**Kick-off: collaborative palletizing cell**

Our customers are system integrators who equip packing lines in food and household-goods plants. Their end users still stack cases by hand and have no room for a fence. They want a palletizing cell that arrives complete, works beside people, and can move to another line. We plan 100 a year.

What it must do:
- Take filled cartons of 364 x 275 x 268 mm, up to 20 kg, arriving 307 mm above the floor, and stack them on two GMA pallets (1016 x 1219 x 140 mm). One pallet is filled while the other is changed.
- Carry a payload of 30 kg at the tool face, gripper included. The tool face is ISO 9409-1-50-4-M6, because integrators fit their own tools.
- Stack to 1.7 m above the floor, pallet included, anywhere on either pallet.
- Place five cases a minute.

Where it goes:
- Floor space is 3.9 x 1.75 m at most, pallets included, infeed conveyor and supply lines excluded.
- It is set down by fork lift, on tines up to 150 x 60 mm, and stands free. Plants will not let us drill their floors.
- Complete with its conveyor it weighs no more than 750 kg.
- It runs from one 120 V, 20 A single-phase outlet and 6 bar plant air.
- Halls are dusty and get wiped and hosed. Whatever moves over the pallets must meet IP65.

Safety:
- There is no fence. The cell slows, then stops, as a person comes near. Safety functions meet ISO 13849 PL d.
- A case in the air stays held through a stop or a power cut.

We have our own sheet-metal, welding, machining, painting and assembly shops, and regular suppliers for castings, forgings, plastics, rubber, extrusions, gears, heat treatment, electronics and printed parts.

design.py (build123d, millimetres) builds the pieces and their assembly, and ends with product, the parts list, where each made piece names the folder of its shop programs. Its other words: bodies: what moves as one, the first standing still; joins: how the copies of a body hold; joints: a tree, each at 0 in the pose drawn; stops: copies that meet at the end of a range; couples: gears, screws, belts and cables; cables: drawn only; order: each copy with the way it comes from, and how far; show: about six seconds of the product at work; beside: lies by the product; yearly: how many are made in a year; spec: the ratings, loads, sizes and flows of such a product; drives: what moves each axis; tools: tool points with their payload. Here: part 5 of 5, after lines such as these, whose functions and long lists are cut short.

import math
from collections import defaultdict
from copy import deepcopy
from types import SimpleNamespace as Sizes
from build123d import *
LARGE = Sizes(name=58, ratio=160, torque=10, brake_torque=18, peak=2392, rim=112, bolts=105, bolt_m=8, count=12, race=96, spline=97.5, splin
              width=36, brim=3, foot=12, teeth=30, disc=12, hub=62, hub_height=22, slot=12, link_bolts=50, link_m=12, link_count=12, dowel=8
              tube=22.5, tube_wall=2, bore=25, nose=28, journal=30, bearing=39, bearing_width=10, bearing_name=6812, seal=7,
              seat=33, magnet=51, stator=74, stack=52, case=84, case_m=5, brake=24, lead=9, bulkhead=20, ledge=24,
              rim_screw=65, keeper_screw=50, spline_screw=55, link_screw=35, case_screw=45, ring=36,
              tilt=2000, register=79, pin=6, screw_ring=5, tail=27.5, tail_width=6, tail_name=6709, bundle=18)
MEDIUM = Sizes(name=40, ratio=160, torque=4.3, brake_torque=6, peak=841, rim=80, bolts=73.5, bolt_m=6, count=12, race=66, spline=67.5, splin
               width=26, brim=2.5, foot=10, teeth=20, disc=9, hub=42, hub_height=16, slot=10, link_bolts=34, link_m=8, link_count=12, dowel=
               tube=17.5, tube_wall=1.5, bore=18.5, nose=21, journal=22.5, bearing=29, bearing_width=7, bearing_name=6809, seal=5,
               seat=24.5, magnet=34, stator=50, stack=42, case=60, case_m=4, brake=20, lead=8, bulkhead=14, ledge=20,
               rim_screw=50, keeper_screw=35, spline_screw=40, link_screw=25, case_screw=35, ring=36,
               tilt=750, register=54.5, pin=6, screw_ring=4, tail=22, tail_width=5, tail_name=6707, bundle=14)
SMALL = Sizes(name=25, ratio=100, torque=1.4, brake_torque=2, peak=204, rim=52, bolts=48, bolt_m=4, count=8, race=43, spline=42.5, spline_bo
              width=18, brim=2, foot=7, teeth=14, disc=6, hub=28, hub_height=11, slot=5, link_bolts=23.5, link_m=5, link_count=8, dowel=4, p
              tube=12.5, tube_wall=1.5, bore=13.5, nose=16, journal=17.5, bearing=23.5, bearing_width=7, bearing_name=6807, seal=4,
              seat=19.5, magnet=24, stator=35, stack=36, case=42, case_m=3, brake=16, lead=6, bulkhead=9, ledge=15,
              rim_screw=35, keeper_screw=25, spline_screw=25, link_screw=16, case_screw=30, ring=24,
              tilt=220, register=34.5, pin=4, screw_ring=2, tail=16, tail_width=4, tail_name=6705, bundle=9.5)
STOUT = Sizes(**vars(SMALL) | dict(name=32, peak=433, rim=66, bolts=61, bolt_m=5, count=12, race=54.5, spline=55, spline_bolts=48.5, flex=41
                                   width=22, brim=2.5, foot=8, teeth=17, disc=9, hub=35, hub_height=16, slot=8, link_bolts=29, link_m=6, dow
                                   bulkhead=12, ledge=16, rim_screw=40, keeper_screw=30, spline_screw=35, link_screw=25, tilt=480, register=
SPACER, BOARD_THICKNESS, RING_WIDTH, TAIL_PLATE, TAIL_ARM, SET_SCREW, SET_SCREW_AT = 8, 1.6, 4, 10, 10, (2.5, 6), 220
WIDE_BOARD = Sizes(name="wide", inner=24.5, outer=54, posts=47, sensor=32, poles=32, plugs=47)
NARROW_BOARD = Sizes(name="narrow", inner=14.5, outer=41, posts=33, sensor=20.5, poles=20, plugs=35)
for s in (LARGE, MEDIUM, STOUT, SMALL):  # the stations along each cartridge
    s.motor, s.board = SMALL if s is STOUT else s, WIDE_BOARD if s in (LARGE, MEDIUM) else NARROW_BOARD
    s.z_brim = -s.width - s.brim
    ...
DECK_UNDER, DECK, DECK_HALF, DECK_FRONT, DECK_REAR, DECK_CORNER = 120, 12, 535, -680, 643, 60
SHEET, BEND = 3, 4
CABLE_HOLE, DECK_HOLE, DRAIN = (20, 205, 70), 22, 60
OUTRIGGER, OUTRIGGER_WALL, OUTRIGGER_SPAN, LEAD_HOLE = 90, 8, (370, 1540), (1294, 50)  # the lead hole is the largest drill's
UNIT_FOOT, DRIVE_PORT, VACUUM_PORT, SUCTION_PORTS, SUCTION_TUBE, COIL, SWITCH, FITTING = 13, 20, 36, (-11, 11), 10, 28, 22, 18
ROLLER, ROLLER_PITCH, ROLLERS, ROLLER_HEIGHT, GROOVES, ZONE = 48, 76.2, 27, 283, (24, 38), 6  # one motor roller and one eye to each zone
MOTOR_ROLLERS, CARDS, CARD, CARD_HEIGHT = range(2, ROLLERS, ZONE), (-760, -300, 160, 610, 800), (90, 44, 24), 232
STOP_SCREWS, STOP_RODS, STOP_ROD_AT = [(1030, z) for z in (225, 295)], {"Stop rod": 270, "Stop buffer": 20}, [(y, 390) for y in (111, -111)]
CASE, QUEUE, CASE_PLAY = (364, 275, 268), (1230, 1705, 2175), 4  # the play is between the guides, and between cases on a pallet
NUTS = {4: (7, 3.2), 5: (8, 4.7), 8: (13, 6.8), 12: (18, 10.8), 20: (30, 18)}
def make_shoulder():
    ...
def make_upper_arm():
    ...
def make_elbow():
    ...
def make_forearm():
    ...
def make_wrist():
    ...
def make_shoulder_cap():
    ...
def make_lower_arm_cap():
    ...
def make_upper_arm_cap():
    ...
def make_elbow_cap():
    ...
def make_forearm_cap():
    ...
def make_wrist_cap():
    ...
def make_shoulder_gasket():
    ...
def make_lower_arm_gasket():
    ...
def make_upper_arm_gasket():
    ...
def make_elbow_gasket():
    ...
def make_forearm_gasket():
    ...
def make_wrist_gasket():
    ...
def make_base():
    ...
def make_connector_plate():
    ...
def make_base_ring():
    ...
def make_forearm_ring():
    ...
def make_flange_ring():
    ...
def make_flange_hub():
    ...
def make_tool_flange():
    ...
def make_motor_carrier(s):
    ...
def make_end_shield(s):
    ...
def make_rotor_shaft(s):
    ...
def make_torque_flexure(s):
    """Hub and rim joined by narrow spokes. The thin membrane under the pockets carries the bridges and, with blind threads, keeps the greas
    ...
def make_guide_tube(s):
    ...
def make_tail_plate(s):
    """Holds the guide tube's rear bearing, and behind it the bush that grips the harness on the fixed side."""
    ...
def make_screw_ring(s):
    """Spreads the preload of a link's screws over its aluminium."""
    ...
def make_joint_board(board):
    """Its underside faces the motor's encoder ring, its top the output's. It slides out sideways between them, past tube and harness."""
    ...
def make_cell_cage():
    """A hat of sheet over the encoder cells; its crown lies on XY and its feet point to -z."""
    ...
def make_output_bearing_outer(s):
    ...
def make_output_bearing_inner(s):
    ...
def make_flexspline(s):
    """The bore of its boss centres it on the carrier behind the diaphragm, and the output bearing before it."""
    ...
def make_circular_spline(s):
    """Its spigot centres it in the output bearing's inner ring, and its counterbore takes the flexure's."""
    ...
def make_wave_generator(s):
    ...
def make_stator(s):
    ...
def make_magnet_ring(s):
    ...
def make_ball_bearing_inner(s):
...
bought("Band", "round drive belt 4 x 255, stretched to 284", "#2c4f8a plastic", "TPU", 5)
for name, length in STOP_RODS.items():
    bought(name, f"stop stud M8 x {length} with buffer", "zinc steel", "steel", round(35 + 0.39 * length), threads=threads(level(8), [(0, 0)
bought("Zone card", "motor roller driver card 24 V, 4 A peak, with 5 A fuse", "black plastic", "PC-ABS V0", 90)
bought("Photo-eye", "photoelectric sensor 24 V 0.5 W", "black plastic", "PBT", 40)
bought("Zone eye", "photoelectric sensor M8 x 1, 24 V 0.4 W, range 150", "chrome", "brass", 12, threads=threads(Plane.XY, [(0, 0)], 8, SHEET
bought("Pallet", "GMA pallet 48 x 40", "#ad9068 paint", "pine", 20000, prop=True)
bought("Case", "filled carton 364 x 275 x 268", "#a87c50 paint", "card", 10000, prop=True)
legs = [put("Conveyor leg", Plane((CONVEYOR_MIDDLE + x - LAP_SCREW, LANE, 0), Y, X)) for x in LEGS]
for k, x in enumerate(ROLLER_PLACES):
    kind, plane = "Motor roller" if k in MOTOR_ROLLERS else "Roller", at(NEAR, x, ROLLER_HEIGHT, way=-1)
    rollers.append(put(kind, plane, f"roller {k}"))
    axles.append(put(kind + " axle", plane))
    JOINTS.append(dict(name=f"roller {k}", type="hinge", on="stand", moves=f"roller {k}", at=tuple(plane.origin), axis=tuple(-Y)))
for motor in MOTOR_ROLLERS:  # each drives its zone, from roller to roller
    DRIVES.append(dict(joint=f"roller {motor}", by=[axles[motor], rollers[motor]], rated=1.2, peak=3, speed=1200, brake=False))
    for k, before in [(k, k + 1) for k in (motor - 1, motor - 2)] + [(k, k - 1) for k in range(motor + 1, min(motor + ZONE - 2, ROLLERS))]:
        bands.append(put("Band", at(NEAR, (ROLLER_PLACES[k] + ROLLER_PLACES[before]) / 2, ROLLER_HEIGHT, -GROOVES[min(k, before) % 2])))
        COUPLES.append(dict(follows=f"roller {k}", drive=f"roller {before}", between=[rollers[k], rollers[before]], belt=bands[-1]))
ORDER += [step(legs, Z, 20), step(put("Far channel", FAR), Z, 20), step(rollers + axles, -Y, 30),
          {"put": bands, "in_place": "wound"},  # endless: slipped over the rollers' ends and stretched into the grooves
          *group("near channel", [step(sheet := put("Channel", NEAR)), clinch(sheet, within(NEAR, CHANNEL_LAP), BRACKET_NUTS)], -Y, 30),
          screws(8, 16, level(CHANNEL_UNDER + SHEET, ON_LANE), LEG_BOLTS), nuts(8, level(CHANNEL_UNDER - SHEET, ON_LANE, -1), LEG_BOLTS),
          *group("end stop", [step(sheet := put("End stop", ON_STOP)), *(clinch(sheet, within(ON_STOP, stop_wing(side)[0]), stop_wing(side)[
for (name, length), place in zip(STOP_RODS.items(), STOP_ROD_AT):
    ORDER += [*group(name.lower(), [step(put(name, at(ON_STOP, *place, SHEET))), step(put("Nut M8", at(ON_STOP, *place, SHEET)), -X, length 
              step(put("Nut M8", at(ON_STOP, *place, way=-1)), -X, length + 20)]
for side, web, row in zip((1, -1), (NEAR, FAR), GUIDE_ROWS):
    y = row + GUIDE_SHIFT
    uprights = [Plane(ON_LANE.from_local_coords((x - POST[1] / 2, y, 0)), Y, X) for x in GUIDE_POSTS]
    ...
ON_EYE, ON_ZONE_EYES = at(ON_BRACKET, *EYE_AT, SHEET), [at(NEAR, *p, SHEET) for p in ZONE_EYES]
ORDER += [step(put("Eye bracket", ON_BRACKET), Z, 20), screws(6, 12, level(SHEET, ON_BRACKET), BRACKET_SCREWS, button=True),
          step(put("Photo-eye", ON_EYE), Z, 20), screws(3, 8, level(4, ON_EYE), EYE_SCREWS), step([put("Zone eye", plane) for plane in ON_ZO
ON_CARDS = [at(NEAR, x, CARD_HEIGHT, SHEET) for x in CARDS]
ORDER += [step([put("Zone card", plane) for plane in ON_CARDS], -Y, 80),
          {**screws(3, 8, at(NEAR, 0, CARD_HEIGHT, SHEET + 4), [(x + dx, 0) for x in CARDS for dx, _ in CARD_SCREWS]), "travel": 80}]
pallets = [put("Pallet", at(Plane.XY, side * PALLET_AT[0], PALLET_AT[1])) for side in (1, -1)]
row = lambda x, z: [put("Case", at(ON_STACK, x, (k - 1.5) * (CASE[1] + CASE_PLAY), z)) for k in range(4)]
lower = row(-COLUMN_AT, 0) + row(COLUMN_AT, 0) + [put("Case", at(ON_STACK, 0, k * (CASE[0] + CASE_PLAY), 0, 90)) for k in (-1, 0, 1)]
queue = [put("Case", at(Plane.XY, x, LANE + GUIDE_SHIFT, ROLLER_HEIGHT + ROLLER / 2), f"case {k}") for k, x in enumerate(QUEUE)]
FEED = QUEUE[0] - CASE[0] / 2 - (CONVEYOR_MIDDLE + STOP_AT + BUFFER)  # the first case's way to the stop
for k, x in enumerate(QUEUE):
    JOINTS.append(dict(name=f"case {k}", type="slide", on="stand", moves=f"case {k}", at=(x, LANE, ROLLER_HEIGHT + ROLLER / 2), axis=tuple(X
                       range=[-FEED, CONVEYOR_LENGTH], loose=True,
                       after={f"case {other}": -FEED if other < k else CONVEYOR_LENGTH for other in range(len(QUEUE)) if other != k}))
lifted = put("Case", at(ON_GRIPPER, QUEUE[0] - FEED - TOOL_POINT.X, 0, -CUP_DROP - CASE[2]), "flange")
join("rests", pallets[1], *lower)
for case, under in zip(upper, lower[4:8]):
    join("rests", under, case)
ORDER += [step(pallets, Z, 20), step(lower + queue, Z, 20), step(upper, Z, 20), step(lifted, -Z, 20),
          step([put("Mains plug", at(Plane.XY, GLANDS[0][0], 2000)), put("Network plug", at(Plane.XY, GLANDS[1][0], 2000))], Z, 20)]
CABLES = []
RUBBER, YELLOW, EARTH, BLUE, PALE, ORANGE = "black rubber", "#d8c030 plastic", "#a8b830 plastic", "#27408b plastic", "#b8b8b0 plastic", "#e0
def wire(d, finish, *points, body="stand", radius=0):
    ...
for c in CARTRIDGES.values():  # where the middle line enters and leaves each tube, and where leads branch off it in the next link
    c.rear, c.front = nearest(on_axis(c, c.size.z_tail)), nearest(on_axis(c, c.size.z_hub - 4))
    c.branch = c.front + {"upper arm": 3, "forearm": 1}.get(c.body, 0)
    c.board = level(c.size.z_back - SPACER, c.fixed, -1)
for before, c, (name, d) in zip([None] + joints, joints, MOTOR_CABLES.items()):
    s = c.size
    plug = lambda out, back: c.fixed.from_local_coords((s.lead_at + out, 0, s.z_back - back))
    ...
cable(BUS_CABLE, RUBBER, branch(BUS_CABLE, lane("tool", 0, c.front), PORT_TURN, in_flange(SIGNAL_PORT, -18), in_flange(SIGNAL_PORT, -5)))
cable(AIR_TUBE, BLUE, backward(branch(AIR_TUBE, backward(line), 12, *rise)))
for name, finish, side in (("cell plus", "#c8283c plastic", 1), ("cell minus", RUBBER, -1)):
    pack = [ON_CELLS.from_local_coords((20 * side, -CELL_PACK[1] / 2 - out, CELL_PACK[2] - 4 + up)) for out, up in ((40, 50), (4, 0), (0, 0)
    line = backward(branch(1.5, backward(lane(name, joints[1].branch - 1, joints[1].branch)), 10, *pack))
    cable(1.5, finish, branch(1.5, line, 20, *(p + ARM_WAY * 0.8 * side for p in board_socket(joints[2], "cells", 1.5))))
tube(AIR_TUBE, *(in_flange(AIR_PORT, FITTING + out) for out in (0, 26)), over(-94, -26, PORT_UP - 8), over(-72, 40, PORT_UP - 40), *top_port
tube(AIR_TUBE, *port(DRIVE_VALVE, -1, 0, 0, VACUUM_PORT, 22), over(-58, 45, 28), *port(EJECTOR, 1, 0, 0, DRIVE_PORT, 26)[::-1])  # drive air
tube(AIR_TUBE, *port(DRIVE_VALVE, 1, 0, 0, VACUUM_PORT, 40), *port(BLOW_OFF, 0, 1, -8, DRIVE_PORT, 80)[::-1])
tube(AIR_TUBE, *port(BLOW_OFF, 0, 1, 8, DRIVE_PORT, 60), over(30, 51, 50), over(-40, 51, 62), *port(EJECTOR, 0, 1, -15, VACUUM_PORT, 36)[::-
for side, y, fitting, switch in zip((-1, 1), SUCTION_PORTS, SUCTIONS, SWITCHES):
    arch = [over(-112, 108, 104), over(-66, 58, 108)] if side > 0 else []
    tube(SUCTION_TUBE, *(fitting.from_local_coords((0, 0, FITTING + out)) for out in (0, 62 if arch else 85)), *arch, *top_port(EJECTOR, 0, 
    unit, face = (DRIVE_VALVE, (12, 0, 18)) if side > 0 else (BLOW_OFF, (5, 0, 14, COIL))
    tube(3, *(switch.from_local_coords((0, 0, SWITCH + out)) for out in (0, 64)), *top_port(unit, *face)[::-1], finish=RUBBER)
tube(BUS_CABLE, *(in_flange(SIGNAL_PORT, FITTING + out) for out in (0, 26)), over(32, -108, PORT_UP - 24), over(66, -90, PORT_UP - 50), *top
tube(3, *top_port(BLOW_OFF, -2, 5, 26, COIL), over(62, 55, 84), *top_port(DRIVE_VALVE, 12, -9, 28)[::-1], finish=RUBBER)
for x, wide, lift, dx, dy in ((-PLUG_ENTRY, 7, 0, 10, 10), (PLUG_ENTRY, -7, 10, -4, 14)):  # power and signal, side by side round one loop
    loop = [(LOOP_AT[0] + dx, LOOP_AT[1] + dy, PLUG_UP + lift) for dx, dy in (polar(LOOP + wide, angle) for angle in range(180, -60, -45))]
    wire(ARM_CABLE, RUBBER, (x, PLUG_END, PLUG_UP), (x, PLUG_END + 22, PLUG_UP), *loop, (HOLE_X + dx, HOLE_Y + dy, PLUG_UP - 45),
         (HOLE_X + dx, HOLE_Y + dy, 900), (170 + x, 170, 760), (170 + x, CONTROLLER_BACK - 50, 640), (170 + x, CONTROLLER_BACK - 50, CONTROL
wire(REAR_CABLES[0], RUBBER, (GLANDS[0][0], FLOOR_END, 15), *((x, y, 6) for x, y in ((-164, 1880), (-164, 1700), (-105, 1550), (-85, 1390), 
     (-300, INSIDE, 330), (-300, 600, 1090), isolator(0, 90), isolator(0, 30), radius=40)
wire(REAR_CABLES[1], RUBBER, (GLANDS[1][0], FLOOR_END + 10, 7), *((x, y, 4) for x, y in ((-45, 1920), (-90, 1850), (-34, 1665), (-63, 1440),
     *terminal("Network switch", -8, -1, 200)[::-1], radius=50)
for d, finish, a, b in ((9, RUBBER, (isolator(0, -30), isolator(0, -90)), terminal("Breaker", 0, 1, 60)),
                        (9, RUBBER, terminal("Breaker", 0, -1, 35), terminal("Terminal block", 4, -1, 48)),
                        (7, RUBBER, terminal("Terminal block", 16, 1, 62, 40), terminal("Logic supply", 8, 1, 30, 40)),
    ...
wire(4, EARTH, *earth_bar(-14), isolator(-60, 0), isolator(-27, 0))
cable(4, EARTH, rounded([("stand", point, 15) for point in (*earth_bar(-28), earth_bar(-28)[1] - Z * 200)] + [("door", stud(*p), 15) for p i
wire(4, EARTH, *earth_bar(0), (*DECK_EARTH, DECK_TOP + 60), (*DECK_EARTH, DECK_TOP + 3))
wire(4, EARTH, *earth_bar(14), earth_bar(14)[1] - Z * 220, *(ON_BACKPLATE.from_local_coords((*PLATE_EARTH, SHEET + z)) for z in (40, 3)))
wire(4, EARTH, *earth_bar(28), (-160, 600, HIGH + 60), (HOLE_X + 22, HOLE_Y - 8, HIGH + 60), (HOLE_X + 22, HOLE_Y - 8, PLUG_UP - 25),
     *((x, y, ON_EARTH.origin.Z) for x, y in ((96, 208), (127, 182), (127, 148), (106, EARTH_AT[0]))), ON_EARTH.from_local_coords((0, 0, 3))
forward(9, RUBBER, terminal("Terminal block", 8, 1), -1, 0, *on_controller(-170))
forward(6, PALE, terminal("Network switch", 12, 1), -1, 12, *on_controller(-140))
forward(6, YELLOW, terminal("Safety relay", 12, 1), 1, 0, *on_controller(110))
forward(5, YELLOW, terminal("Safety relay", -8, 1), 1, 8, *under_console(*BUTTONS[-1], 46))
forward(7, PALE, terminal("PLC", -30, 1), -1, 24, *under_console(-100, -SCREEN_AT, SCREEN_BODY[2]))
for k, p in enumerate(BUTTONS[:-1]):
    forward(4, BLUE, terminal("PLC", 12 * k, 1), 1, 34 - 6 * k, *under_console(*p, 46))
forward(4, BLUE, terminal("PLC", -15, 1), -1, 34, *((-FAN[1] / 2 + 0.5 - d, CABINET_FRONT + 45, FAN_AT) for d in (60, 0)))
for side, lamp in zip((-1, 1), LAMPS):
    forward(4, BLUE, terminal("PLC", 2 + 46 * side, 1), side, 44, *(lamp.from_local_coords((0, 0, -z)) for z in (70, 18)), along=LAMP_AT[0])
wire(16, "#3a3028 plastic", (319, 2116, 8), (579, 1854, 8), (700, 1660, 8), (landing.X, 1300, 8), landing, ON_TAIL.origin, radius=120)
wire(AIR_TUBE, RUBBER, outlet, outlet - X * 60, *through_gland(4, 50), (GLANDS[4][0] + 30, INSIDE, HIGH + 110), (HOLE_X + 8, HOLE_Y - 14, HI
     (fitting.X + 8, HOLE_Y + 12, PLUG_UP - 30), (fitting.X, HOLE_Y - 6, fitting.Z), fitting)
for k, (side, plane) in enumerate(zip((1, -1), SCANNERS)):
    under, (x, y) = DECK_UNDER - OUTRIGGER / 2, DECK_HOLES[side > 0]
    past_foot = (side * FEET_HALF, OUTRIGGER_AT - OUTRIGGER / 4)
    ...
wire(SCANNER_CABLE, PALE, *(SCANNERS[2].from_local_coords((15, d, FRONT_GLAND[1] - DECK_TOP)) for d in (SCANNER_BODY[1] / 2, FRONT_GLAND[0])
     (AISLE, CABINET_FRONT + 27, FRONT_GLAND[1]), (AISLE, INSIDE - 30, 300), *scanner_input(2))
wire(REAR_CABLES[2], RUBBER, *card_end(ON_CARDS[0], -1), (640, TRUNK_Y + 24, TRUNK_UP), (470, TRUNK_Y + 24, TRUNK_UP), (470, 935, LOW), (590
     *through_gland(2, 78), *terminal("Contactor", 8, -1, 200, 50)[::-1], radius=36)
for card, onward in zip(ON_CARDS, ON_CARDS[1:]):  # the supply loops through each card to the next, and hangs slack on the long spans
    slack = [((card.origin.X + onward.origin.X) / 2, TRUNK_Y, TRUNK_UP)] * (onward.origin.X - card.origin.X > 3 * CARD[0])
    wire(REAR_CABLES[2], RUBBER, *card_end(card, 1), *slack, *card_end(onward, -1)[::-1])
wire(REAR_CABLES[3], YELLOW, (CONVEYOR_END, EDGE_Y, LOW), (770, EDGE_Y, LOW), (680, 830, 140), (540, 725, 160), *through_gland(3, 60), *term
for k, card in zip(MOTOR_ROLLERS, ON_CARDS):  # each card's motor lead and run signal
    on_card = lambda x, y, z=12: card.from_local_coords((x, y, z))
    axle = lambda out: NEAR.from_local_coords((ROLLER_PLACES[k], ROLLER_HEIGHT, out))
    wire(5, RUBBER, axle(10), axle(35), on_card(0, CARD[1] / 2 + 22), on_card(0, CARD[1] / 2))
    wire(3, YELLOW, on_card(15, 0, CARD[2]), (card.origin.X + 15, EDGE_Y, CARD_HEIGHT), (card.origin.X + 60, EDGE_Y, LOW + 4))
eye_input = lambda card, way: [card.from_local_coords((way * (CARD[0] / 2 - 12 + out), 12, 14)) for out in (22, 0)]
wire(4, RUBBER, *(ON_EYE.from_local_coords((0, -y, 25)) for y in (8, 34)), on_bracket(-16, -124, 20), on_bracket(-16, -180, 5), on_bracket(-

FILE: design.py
for eye, card in zip(ON_ZONE_EYES, ON_CARDS[1:]):
    way = math.copysign(1, eye.origin.X - card.origin.X)
    wire(3, RUBBER, *(eye.from_local_coords((0, 0, z)) for z in (28, 46)), eye.from_local_coords((0, -45, 46)), *eye_input(card, way))


pose = lambda seconds, *angles: {"move": dict(zip(CARTRIDGES, angles)), "seconds": seconds}
SHOW = [pose(1, -66, -12, -12, 0, 0, -66), pose(0.6, -66, 23.5, 10.5, 0, -13, -66), pose(0.6, -66, -22, -24, 0, -2, -66), pose(1.2, 30, -30, -32, 14, -2, -20),
        pose(1.2, 125, -22, -27, 0, -5, -55), pose(0.5, 125, 4, -19, 0, -23, -55), pose(0.5, 125, -22, -27, 0, -5, -55), pose(1.6, 0, 0, 0, 0, 0, 0)]
SHOW[3]["move"] |= {f"roller {k}": round(math.degrees(2 * FEED / ROLLER)) for k in MOTOR_ROLLERS} | {f"case {k}": -FEED for k in range(len(QUEUE))}

def placed(name, piece):
    return [place * piece for place in PLACES[name]]


if __name__ == "__main__":
    assembly = Compound(children=[
        *placed("Deck", make_deck()),  # Deck
        *placed("Column", make_column()),  # Column
        *placed("Arm plate", make_arm_plate()),  # Arm plate
        *placed("Fork pocket", make_fork_pocket()),  # Fork pocket
        *placed("Gusset", make_gusset()),  # Gusset
        *placed("Outrigger", make_outrigger()),  # Outrigger
        *placed("Tip plate", make_tip_plate()),  # Tip plate
        *placed("Scanner post", make_scanner_post()),  # Scanner post
        *placed("Scanner hood", make_scanner_hood()),  # Scanner hood
        *placed("Left scanner hood", make_left_scanner_hood()),  # Left scanner hood
        *placed("Air hood", make_air_hood()),  # Air hood
        *placed("Backplate", make_backplate()),  # Backplate
        *placed("Backplate post", make_backplate_post()),  # Backplate post
        *placed("Sill", make_sill()),  # Sill
        *placed("Rear post", make_rear_post()),  # Rear post
        *placed("Hinge post", make_hinge_post()),  # Hinge post
        *placed("Top rail", make_top_rail()),  # Top rail
        *placed("Console rail", make_console_rail()),  # Console rail
        *placed("Front post", make_front_post()),  # Front post
        *placed("Left panel", make_left_panel()),  # Left panel
        *placed("Right panel", make_right_panel()),  # Right panel
        *placed("Top panel", make_top_panel()),  # Top panel
        *placed("Console", make_console()),  # Console
        *placed("Front panel", make_front_panel()),  # Front panel
        *placed("Rear panel", make_rear_panel()),  # Rear panel
        *placed("Front cover", make_front_cover()),  # Front cover
        *placed("Rear cover", make_rear_cover()),  # Rear cover
        *placed("Base", make_base()),  # Base
        *placed("Shoulder", make_shoulder()),  # Shoulder
        *placed("Upper arm", make_upper_arm()),  # Upper arm
        *placed("Elbow", make_elbow()),  # Elbow
        *placed("Forearm", make_forearm()),  # Forearm
        *placed("Wrist", make_wrist()),  # Wrist
        *placed("Flange hub", make_flange_hub()),  # Flange hub
        *placed("Base ring", make_base_ring()),  # Base ring
        *placed("Forearm ring", make_forearm_ring()),  # Forearm ring
        *placed("Flange ring", make_flange_ring()),  # Flange ring
        *placed("Motor carrier 58", make_motor_carrier(LARGE)),  # Motor carrier 58
        *placed("End shield 58", make_end_shield(LARGE)),  # End shield 58
        *placed("Rotor shaft 58", make_rotor_shaft(LARGE)),  # Rotor shaft 58
        *placed("Torque flexure 58", make_torque_flexure(LARGE)),  # Torque flexure 58
        *placed("Guide tube 58", make_guide_tube(LARGE)),  # Guide tube 58
        *placed("Joint board wide", make_joint_board(WIDE_BOARD)),  # Joint board wide
        *placed("Motor carrier 40", make_motor_carrier(MEDIUM)),  # Motor carrier 40
        *placed("End shield 40", make_end_shield(MEDIUM)),  # End shield 40
        *placed("Rotor shaft 40", make_rotor_shaft(MEDIUM)),  # Rotor shaft 40
        *placed("Torque flexure 40", make_torque_flexure(MEDIUM)),  # Torque flexure 40
        *placed("Guide tube 40", make_guide_tube(MEDIUM)),  # Guide tube 40
        *placed("Motor carrier 32", make_motor_carrier(STOUT)),  # Motor carrier 32
        *placed("End shield 25", make_end_shield(SMALL)),  # End shield 25
        *placed("Rotor shaft 32", make_rotor_shaft(STOUT)),  # Rotor shaft 32
        *placed("Torque flexure 32", make_torque_flexure(STOUT)),  # Torque flexure 32
        *placed("Guide tube 32", make_guide_tube(STOUT)),  # Guide tube 32
        *placed("Joint board narrow", make_joint_board(NARROW_BOARD)),  # Joint board narrow
        *placed("Motor carrier 25", make_motor_carrier(SMALL)),  # Motor carrier 25
        *placed("Rotor shaft 25", make_rotor_shaft(SMALL)),  # Rotor shaft 25
        *placed("Torque flexure 25", make_torque_flexure(SMALL)),  # Torque flexure 25
        *placed("Guide tube 25", make_guide_tube(SMALL)),  # Guide tube 25
        *placed("Tool flange", make_tool_flange()),  # Tool flange
        *placed("Cell cage", make_cell_cage()),  # Cell cage
        *placed("Connector plate", make_connector_plate()),  # Connector plate
        *placed("Shoulder gasket", make_shoulder_gasket()),  # Shoulder gasket
        *placed("Shoulder cap", make_shoulder_cap()),  # Shoulder cap
        *placed("Lower arm gasket", make_lower_arm_gasket()),  # Lower arm gasket
        *placed("Lower arm cap", make_lower_arm_cap()),  # Lower arm cap
        *placed("Upper arm gasket", make_upper_arm_gasket()),  # Upper arm gasket
        *placed("Upper arm cap", make_upper_arm_cap()),  # Upper arm cap
        *placed("Elbow gasket", make_elbow_gasket()),  # Elbow gasket
        *placed("Elbow cap", make_elbow_cap()),  # Elbow cap
        *placed("Forearm gasket", make_forearm_gasket()),  # Forearm gasket
        *placed("Forearm cap", make_forearm_cap()),  # Forearm cap
        *placed("Wrist gasket", make_wrist_gasket()),  # Wrist gasket
        *placed("Wrist cap", make_wrist_cap()),  # Wrist cap
        *placed("Adapter", make_adapter()),  # Adapter
        *placed("Carrier plate", make_carrier_plate()),  # Carrier plate
        *placed("Cup rail", make_cup_rail()),  # Cup rail
        *placed("End block", make_end_block()),  # End block
        *placed("Conveyor leg", make_conveyor_leg()),  # Conveyor leg
        *placed("Channel", make_channel()),  # Channel
        *placed("Far channel", make_far_channel()),  # Far channel
        *placed("Eye bracket", make_eye_bracket()),  # Eye bracket
        *placed("End stop", make_end_stop()),  # End stop
        *placed("Guide post", make_guide_post()),  # Guide post
        *placed("Guide rail", make_guide_rail()),  # Guide rail
        *placed("Tail plate 58", make_tail_plate(LARGE)),  # Tail plate 58
        *placed("Screw ring 58", make_screw_ring(LARGE)),  # Screw ring 58
        *placed("Tail plate 40", make_tail_plate(MEDIUM)),  # Tail plate 40
        *placed("Screw ring 40", make_screw_ring(MEDIUM)),  # Screw ring 40
        *placed("Tail plate 25", make_tail_plate(SMALL)),  # Tail plate 25
        *placed("Screw ring 32", make_screw_ring(STOUT)),  # Screw ring 32
        *placed("Screw ring 25", make_screw_ring(SMALL)),  # Screw ring 25
        *placed("Levelling foot", make_levelling_foot()),  # Levelling foot
        *placed("Grommet 60", make_grommet(DRAIN, DECK, True)),  # Grommet 60
        *placed("Grommet 22", make_grommet(DECK_HOLE, DECK)),  # Grommet 22
        *placed("Outrigger foot", make_outrigger_foot()),  # Outrigger foot
        *placed("Grommet 50", make_grommet(LEAD_HOLE[1], OUTRIGGER_WALL)),  # Grommet 50
        *placed("Scanner", make_scanner()),  # Scanner
        *placed("Scanner optics", make_scanner_optics()),  # Scanner optics
        *placed("Regulator", make_regulator()),  # Regulator
        *placed("Air inlet", make_air_inlet()),  # Air inlet
        *placed("Dump valve", make_dump_valve()),  # Dump valve
        *placed("Rail", make_rail()),  # Rail
        *placed("Screen", make_screen()),  # Screen
        *placed("Screen glass", make_screen_glass()),  # Screen glass
        *placed("Controller", make_controller()),  # Controller
        *placed("Breaker", make_rail_unit("Breaker")),  # Breaker
        *placed("Terminal block", make_rail_unit("Terminal block")),  # Terminal block
        *placed("Power supply", make_rail_unit("Power supply")),  # Power supply
        *placed("Fuse block", make_rail_unit("Fuse block")),  # Fuse block
        *placed("Network switch", make_rail_unit("Network switch")),  # Network switch
        *placed("PLC", make_rail_unit("PLC")),  # PLC
        *placed("Safety relay", make_rail_unit("Safety relay")),  # Safety relay
        *placed("Grommet 70", make_grommet(CABLE_HOLE[2], SHEET)),  # Grommet 70
        *placed("Legend plate", make_legend_plate()),  # Legend plate
        *placed("Stop disc", make_stop_disc()),  # Stop disc
        *placed("Red button", make_button()),  # Red button
        *placed("Green button", make_button()),  # Green button
        *placed("Blue button", make_button()),  # Blue button
        *placed("Stop button", make_stop_button()),  # Stop button
        *placed("Contact block", make_contact_block()),  # Contact block
        *placed("Gland 6", make_gland(6)),  # Gland 6
        *placed("Gland nut", make_nut(20, 24, 4)),  # Gland nut
        *placed("Gland 11", make_gland(11)),  # Gland 11
        *placed("Gland 8", make_gland(8)),  # Gland 8
        *placed("Filter fan", make_filter_fan()),  # Filter fan
        *placed("Isolator handle", make_isolator_handle()),  # Isolator handle
        *placed("Isolator", make_isolator()),  # Isolator
        *placed("Base socket", make_base_socket()),  # Base socket
        *placed("Base plug", make_base_plug()),  # Base plug
        *placed("Plug lever", make_plug_lever()),  # Plug lever
        *placed("O-ring 223x3", make_o_ring(223, 3)),  # O-ring 223x3
        *placed("Flexspline 58", make_flexspline(LARGE)),  # Flexspline 58
        *placed("Output bearing outer 58", make_output_bearing_outer(LARGE)),  # Output bearing outer 58
        *placed("Stator 58", make_stator(LARGE)),  # Stator 58
        *placed("Brake 58", make_brake(LARGE)),  # Brake 58
        *placed("Wave generator 58", make_wave_generator(LARGE)),  # Wave generator 58
        *placed("Magnet ring 58", make_magnet_ring(LARGE)),  # Magnet ring 58
        *placed("Brake disc 58", make_brake_disc(LARGE)),  # Brake disc 58
        *placed("Motor encoder ring 58", make_motor_ring(LARGE)),  # Motor encoder ring 58
        *placed("Output bearing inner 58", make_output_bearing_inner(LARGE)),  # Output bearing inner 58
        *placed("Circular spline 58", make_circular_spline(LARGE)),  # Circular spline 58
        *placed("Output encoder ring 58", make_output_ring(LARGE)),  # Output encoder ring 58
        *placed("Ball bearing inner 58", make_ball_bearing_inner(LARGE)),  # Ball bearing inner 58
        *placed("Ball bearing outer 58", make_ball_bearing_outer(LARGE)),  # Ball bearing outer 58
        *placed("Wave washer 58", make_wave_washer(LARGE)),  # Wave washer 58
        *placed("Motor seal 58", make_motor_seal(LARGE)),  # Motor seal 58
        *placed("Nose seal 58", make_nose_seal(LARGE)),  # Nose seal 58
        *placed("Motor plug 58", make_motor_plug(LARGE)),  # Motor plug 58
        *placed("Strain bridge", make_strain_bridge()),  # Strain bridge
        *placed("Board spacer", make_board_spacer()),  # Board spacer
        *placed("Harness bush 58", make_harness_bush(LARGE)),  # Harness bush 58
        *placed("Seam seal 240", make_seam_seal(LARGE)),  # Seam seal 240
        *placed("Flexspline 40", make_flexspline(MEDIUM)),  # Flexspline 40
        *placed("Output bearing outer 40", make_output_bearing_outer(MEDIUM)),  # Output bearing outer 40
        *placed("Stator 40", make_stator(MEDIUM)),  # Stator 40
        *placed("Brake 40", make_brake(MEDIUM)),  # Brake 40
        *placed("Wave generator 40", make_wave_generator(MEDIUM)),  # Wave generator 40
        *placed("Magnet ring 40", make_magnet_ring(MEDIUM)),  # Magnet ring 40
        *placed("Brake disc 40", make_brake_disc(MEDIUM)),  # Brake disc 40
        *placed("Motor encoder ring 40", make_motor_ring(MEDIUM)),  # Motor encoder ring 40
        *placed("Output bearing inner 40", make_output_bearing_inner(MEDIUM)),  # Output bearing inner 40
        *placed("Circular spline 40", make_circular_spline(MEDIUM)),  # Circular spline 40
        *placed("Output encoder ring 40", make_output_ring(MEDIUM)),  # Output encoder ring 40
        *placed("Ball bearing inner 40", make_ball_bearing_inner(MEDIUM)),  # Ball bearing inner 40
        *placed("Ball bearing outer 40", make_ball_bearing_outer(MEDIUM)),  # Ball bearing outer 40
        *placed("Wave washer 40", make_wave_washer(MEDIUM)),  # Wave washer 40
        *placed("Motor seal 40", make_motor_seal(MEDIUM)),  # Motor seal 40
        *placed("Nose seal 40", make_nose_seal(MEDIUM)),  # Nose seal 40
        *placed("Motor plug 40", make_motor_plug(MEDIUM)),  # Motor plug 40
        *placed("Seam seal 182", make_seam_seal(MEDIUM)),  # Seam seal 182
        *placed("Harness bush 40", make_harness_bush(MEDIUM)),  # Harness bush 40
        *placed("Flexspline 32", make_flexspline(STOUT)),  # Flexspline 32
        *placed("Output bearing outer 32", make_output_bearing_outer(STOUT)),  # Output bearing outer 32
        *placed("Stator 25", make_stator(SMALL)),  # Stator 25
        *placed("Brake 25", make_brake(SMALL)),  # Brake 25
        *placed("Wave generator 32", make_wave_generator(STOUT)),  # Wave generator 32
        *placed("Magnet ring 25", make_magnet_ring(SMALL)),  # Magnet ring 25
        *placed("Brake disc 25", make_brake_disc(SMALL)),  # Brake disc 25
        *placed("Motor encoder ring 25", make_motor_ring(SMALL)),  # Motor encoder ring 25
        *placed("Output bearing inner 32", make_output_bearing_inner(STOUT)),  # Output bearing inner 32
        *placed("Circular spline 32", make_circular_spline(STOUT)),  # Circular spline 32
        *placed("Output encoder ring 25", make_output_ring(SMALL)),  # Output encoder ring 25
        *placed("Ball bearing inner 25", make_ball_bearing_inner(SMALL)),  # Ball bearing inner 25
        *placed("Ball bearing outer 25", make_ball_bearing_outer(SMALL)),  # Ball bearing outer 25
        *placed("Wave washer 25", make_wave_washer(SMALL)),  # Wave washer 25
        *placed("Motor seal 25", make_motor_seal(SMALL)),  # Motor seal 25
        *placed("Nose seal 25", make_nose_seal(SMALL)),  # Nose seal 25
        *placed("Motor plug 25", make_motor_plug(SMALL)),  # Motor plug 25
        *placed("Seam seal 152", make_seam_seal(STOUT)),  # Seam seal 152
        *placed("Harness bush 32", make_harness_bush(STOUT)),  # Harness bush 32
        *placed("Flexspline 25", make_flexspline(SMALL)),  # Flexspline 25
        *placed("Output bearing outer 25", make_output_bearing_outer(SMALL)),  # Output bearing outer 25
        *placed("Wave generator 25", make_wave_generator(SMALL)),  # Wave generator 25
        *placed("Output bearing inner 25", make_output_bearing_inner(SMALL)),  # Output bearing inner 25
        *placed("Circular spline 25", make_circular_spline(SMALL)),  # Circular spline 25
        *placed("Seam seal 118", make_seam_seal(SMALL)),  # Seam seal 118
        *placed("Harness bush 25", make_harness_bush(SMALL)),  # Harness bush 25
        *placed("Cell pack", make_cell_pack()),  # Cell pack
        *placed("Air union", make_air_union()),  # Air union
        *placed("Tool socket", make_push_fitting(6)),  # Tool socket
        *placed("O-ring 80x1.5", make_o_ring(80, 1.5)),  # O-ring 80x1.5
        *placed("Box seal", make_box_seal()),  # Box seal
        *placed("Gland 13", make_gland(13)),  # Gland 13
        *placed("Cup stem", make_cup_stem()),  # Cup stem
        *placed("Suction cup", make_suction_cup()),  # Suction cup
        *placed("Push fitting", make_push_fitting(SUCTION_TUBE)),  # Push fitting
        *placed("Ejector", make_ejector()),  # Ejector
        *placed("Gripper valve", make_gripper_valve()),  # Gripper valve
        *placed("Silencer", make_silencer()),  # Silencer
        *placed("Blow-off valve", make_blow_off_valve()),  # Blow-off valve
        *placed("Gallery plug", make_gallery_plug()),  # Gallery plug
        *placed("Zone eye", make_zone_eye()),  # Zone eye
        *placed("Roller", make_roller()),  # Roller
        *placed("Roller axle", make_roller_axle()),  # Roller axle
        *placed("Motor roller", make_roller()),  # Motor roller
        *placed("Motor roller axle", make_roller_axle()),  # Motor roller axle
        *placed("Band", make_band()),  # Band
        *placed("Stop rod", make_stop_rod(STOP_RODS["Stop rod"])),  # Stop rod
        *placed("Photo-eye", make_photo_eye()),  # Photo-eye
        *placed("Pallet", make_pallet()),  # Pallet
        *placed("Case", make_case()),  # Case
        *placed("Mains plug", make_mains_plug()),  # Mains plug
        *placed("Network plug", make_network_plug()),  # Network plug
        *placed("Pallet sensor", make_pallet_sensor()),  # Pallet sensor
        *placed("Logic supply", make_rail_unit("Logic supply")),  # Logic supply
        *placed("Contactor", make_rail_unit("Contactor")),  # Contactor
        *placed("Status lamp", make_status_lamp()),  # Status lamp
        *placed("Panel nut", make_nut(22, 28, 5)),  # Panel nut
        *placed("Door seal", make_door_seal()),  # Door seal
        *placed("Latch", make_latch()),  # Latch
        *placed("Hinge", make_hinge()),  # Hinge
        *placed("Hinge leaf", make_hinge_leaf()),  # Hinge leaf
        *placed("Latch insert", make_latch_insert()),  # Latch insert
        *placed("Latch cam", make_latch_cam()),  # Latch cam
        *placed("Brake hub 58", make_brake_hub(LARGE)),  # Brake hub 58
        *placed("Tail bush 58", make_tail_bush(LARGE)),  # Tail bush 58
        *placed("Tail bearing inner 58", make_tail_bearing_inner(LARGE)),  # Tail bearing inner 58
        *placed("Tail bearing outer 58", make_tail_bearing_outer(LARGE)),  # Tail bearing outer 58
        *placed("Brake hub 40", make_brake_hub(MEDIUM)),  # Brake hub 40
        *placed("Tail bush 40", make_tail_bush(MEDIUM)),  # Tail bush 40
        *placed("Tail bearing inner 40", make_tail_bearing_inner(MEDIUM)),  # Tail bearing inner 40
        *placed("Tail bearing outer 40", make_tail_bearing_outer(MEDIUM)),  # Tail bearing outer 40
        *placed("Brake hub 25", make_brake_hub(SMALL)),  # Brake hub 25
        *placed("Tail bush 25", make_tail_bush(SMALL)),  # Tail bush 25
        *placed("Tail bearing inner 25", make_tail_bearing_inner(SMALL)),  # Tail bearing inner 25

        *placed("Tail bearing outer 25", make_tail_bearing_outer(SMALL)),  # Tail bearing outer 25
        *placed("Vacuum switch", make_vacuum_switch()),  # Vacuum switch
        *placed("Stop buffer", make_stop_rod(STOP_RODS["Stop buffer"])),  # Stop buffer
        *placed("Zone card", make_zone_card()),  # Zone card
        *placed("Nut M20", make_nut(20, *NUTS[20])),  # Nut M20
        *placed("Screw M8x20", make_cap_screw(8, 20)),  # Screw M8x20
        *placed("Nut M12", make_nut(12, *NUTS[12])),  # Nut M12
        *placed("Screw M8x16", make_cap_screw(8, 16)),  # Screw M8x16
        *placed("Button screw M6x12", make_button_screw(6, 12)),  # Button screw M6x12
        *placed("Screw M5x12", make_cap_screw(5, 12)),  # Screw M5x12
        *placed("Button screw M5x8", make_button_screw(5, 8)),  # Button screw M5x8
        *placed("Screw M5x10", make_cap_screw(5, 10)),  # Screw M5x10
        *placed("Screw M6x12", make_cap_screw(6, 12)),  # Screw M6x12
        *placed("Clinch nut", make_clinch_nut()),  # Clinch nut
        *placed("Button screw M6x8", make_button_screw(6, 8)),  # Button screw M6x8
        *placed("Button screw M6x10", make_button_screw(6, 10)),  # Button screw M6x10
        *placed("Screw M4x8", make_cap_screw(4, 8)),  # Screw M4x8
        *placed("Screw M4x14", make_cap_screw(4, 14)),  # Screw M4x14
        *placed("Nut M4", make_nut(4, *NUTS[4])),  # Nut M4
        *placed("Nut M5", make_nut(5, *NUTS[5])),  # Nut M5
        *placed("Dowel 8x24", make_dowel(8, 24)),  # Dowel 8x24
        *placed("Washer M12", make_washer()),  # Washer M12
        *placed("Screw M12x45", make_cap_screw(12, 45)),  # Screw M12x45
        *placed("Dowel 8x20", make_dowel(8, 20)),  # Dowel 8x20
        *placed("Screw M5x45", make_cap_screw(5, 45)),  # Screw M5x45
        *placed("Screw M8x50", make_cap_screw(8, 50)),  # Screw M8x50
        *placed("Screw M8x55", make_cap_screw(8, 55)),  # Screw M8x55
        *placed("Screw M8x65", make_cap_screw(8, 65)),  # Screw M8x65
        *placed("Dowel 6x16", make_dowel(6, 16)),  # Dowel 6x16
        *placed("Screw M4x35", make_cap_screw(4, 35)),  # Screw M4x35
        *placed("Screw M6x35", make_cap_screw(6, 35)),  # Screw M6x35
        *placed("Screw M6x40", make_cap_screw(6, 40)),  # Screw M6x40
        *placed("Screw M6x50", make_cap_screw(6, 50)),  # Screw M6x50
        *placed("Dowel 5x14", make_dowel(5, 14)),  # Dowel 5x14
        *placed("Screw M3x30", make_cap_screw(3, 30)),  # Screw M3x30
        *placed("Screw M5x30", make_cap_screw(5, 30)),  # Screw M5x30
        *placed("Screw M5x35", make_cap_screw(5, 35)),  # Screw M5x35
        *placed("Screw M5x40", make_cap_screw(5, 40)),  # Screw M5x40
        *placed("Dowel 4x12", make_dowel(4, 12)),  # Dowel 4x12
        *placed("Screw M4x25", make_cap_screw(4, 25)),  # Screw M4x25
        *placed("Screw M3x8", make_cap_screw(3, 8)),  # Screw M3x8
        *placed("Screw M4x12", make_cap_screw(4, 12)),  # Screw M4x12
        *placed("Screw M4x10", make_cap_screw(4, 10)),  # Screw M4x10
        *placed("Dowel 6x14", make_dowel(6, 14)),  # Dowel 6x14
        *placed("Screw M4x16", make_cap_screw(4, 16)),  # Screw M4x16
        *placed("Screw M6x22", make_cap_screw(6, 22)),  # Screw M6x22
        *placed("Nut M8", make_nut(8, *NUTS[8])),  # Nut M8
        *placed("Diamond pin 8", make_diamond_pin(8, 24, 14)),  # Diamond pin 8
        *placed("Diamond pin 6", make_diamond_pin(6, 14, 8)),  # Diamond pin 6
        *placed("Set screw", make_set_screw(*SET_SCREW)),  # Set screw
        *placed("Screw M3x14", make_cap_screw(3, 14)),  # Screw M3x14
        *placed("Screw M12x35", make_cap_screw(12, 35)),  # Screw M12x35
        *placed("Screw M8x25", make_cap_screw(8, 25)),  # Screw M8x25
        *placed("Diamond pin 4", make_diamond_pin(4, 10, 6)),  # Diamond pin 4
        *placed("Screw M6x25", make_cap_screw(6, 25)),  # Screw M6x25
        *placed("Screw M5x16", make_cap_screw(5, 16)),  # Screw M5x16
    ])

product = {
    "name": "Collaborative palletizing cell",
    "yearly": 100,
    "pieces": PIECES,
    "bodies": dict(BODIES),
    "joins": JOINS,
    "joints": JOINTS,
    "stops": STOPS,
    "couples": COUPLES,
    "drives": DRIVES,
    "tools": [{"on": tool_flange, "at": tuple(TOOL_POINT), "payload_kg": 30}],
    "cables": CABLES,
    "order": ORDER,
    "show": SHOW,
    "beside": pallets + ["Mains plug-1", "Network plug-1"],
    # The arm weighs 135 kg; stand and cabinet (440), controller (20), gripper (7) and conveyor (75) are estimates.
    "spec": {"grams": 677000, "volts": 120, "watts": 2400,
             "flows": [{"of": "air", "bar": 6, "in": tuple(ON_TAIL.from_local_coords((0, 0, -5))), "out": tuple(ON_DUMP.from_local_coords((0, 0, 113))), "bore": 6}]},
}
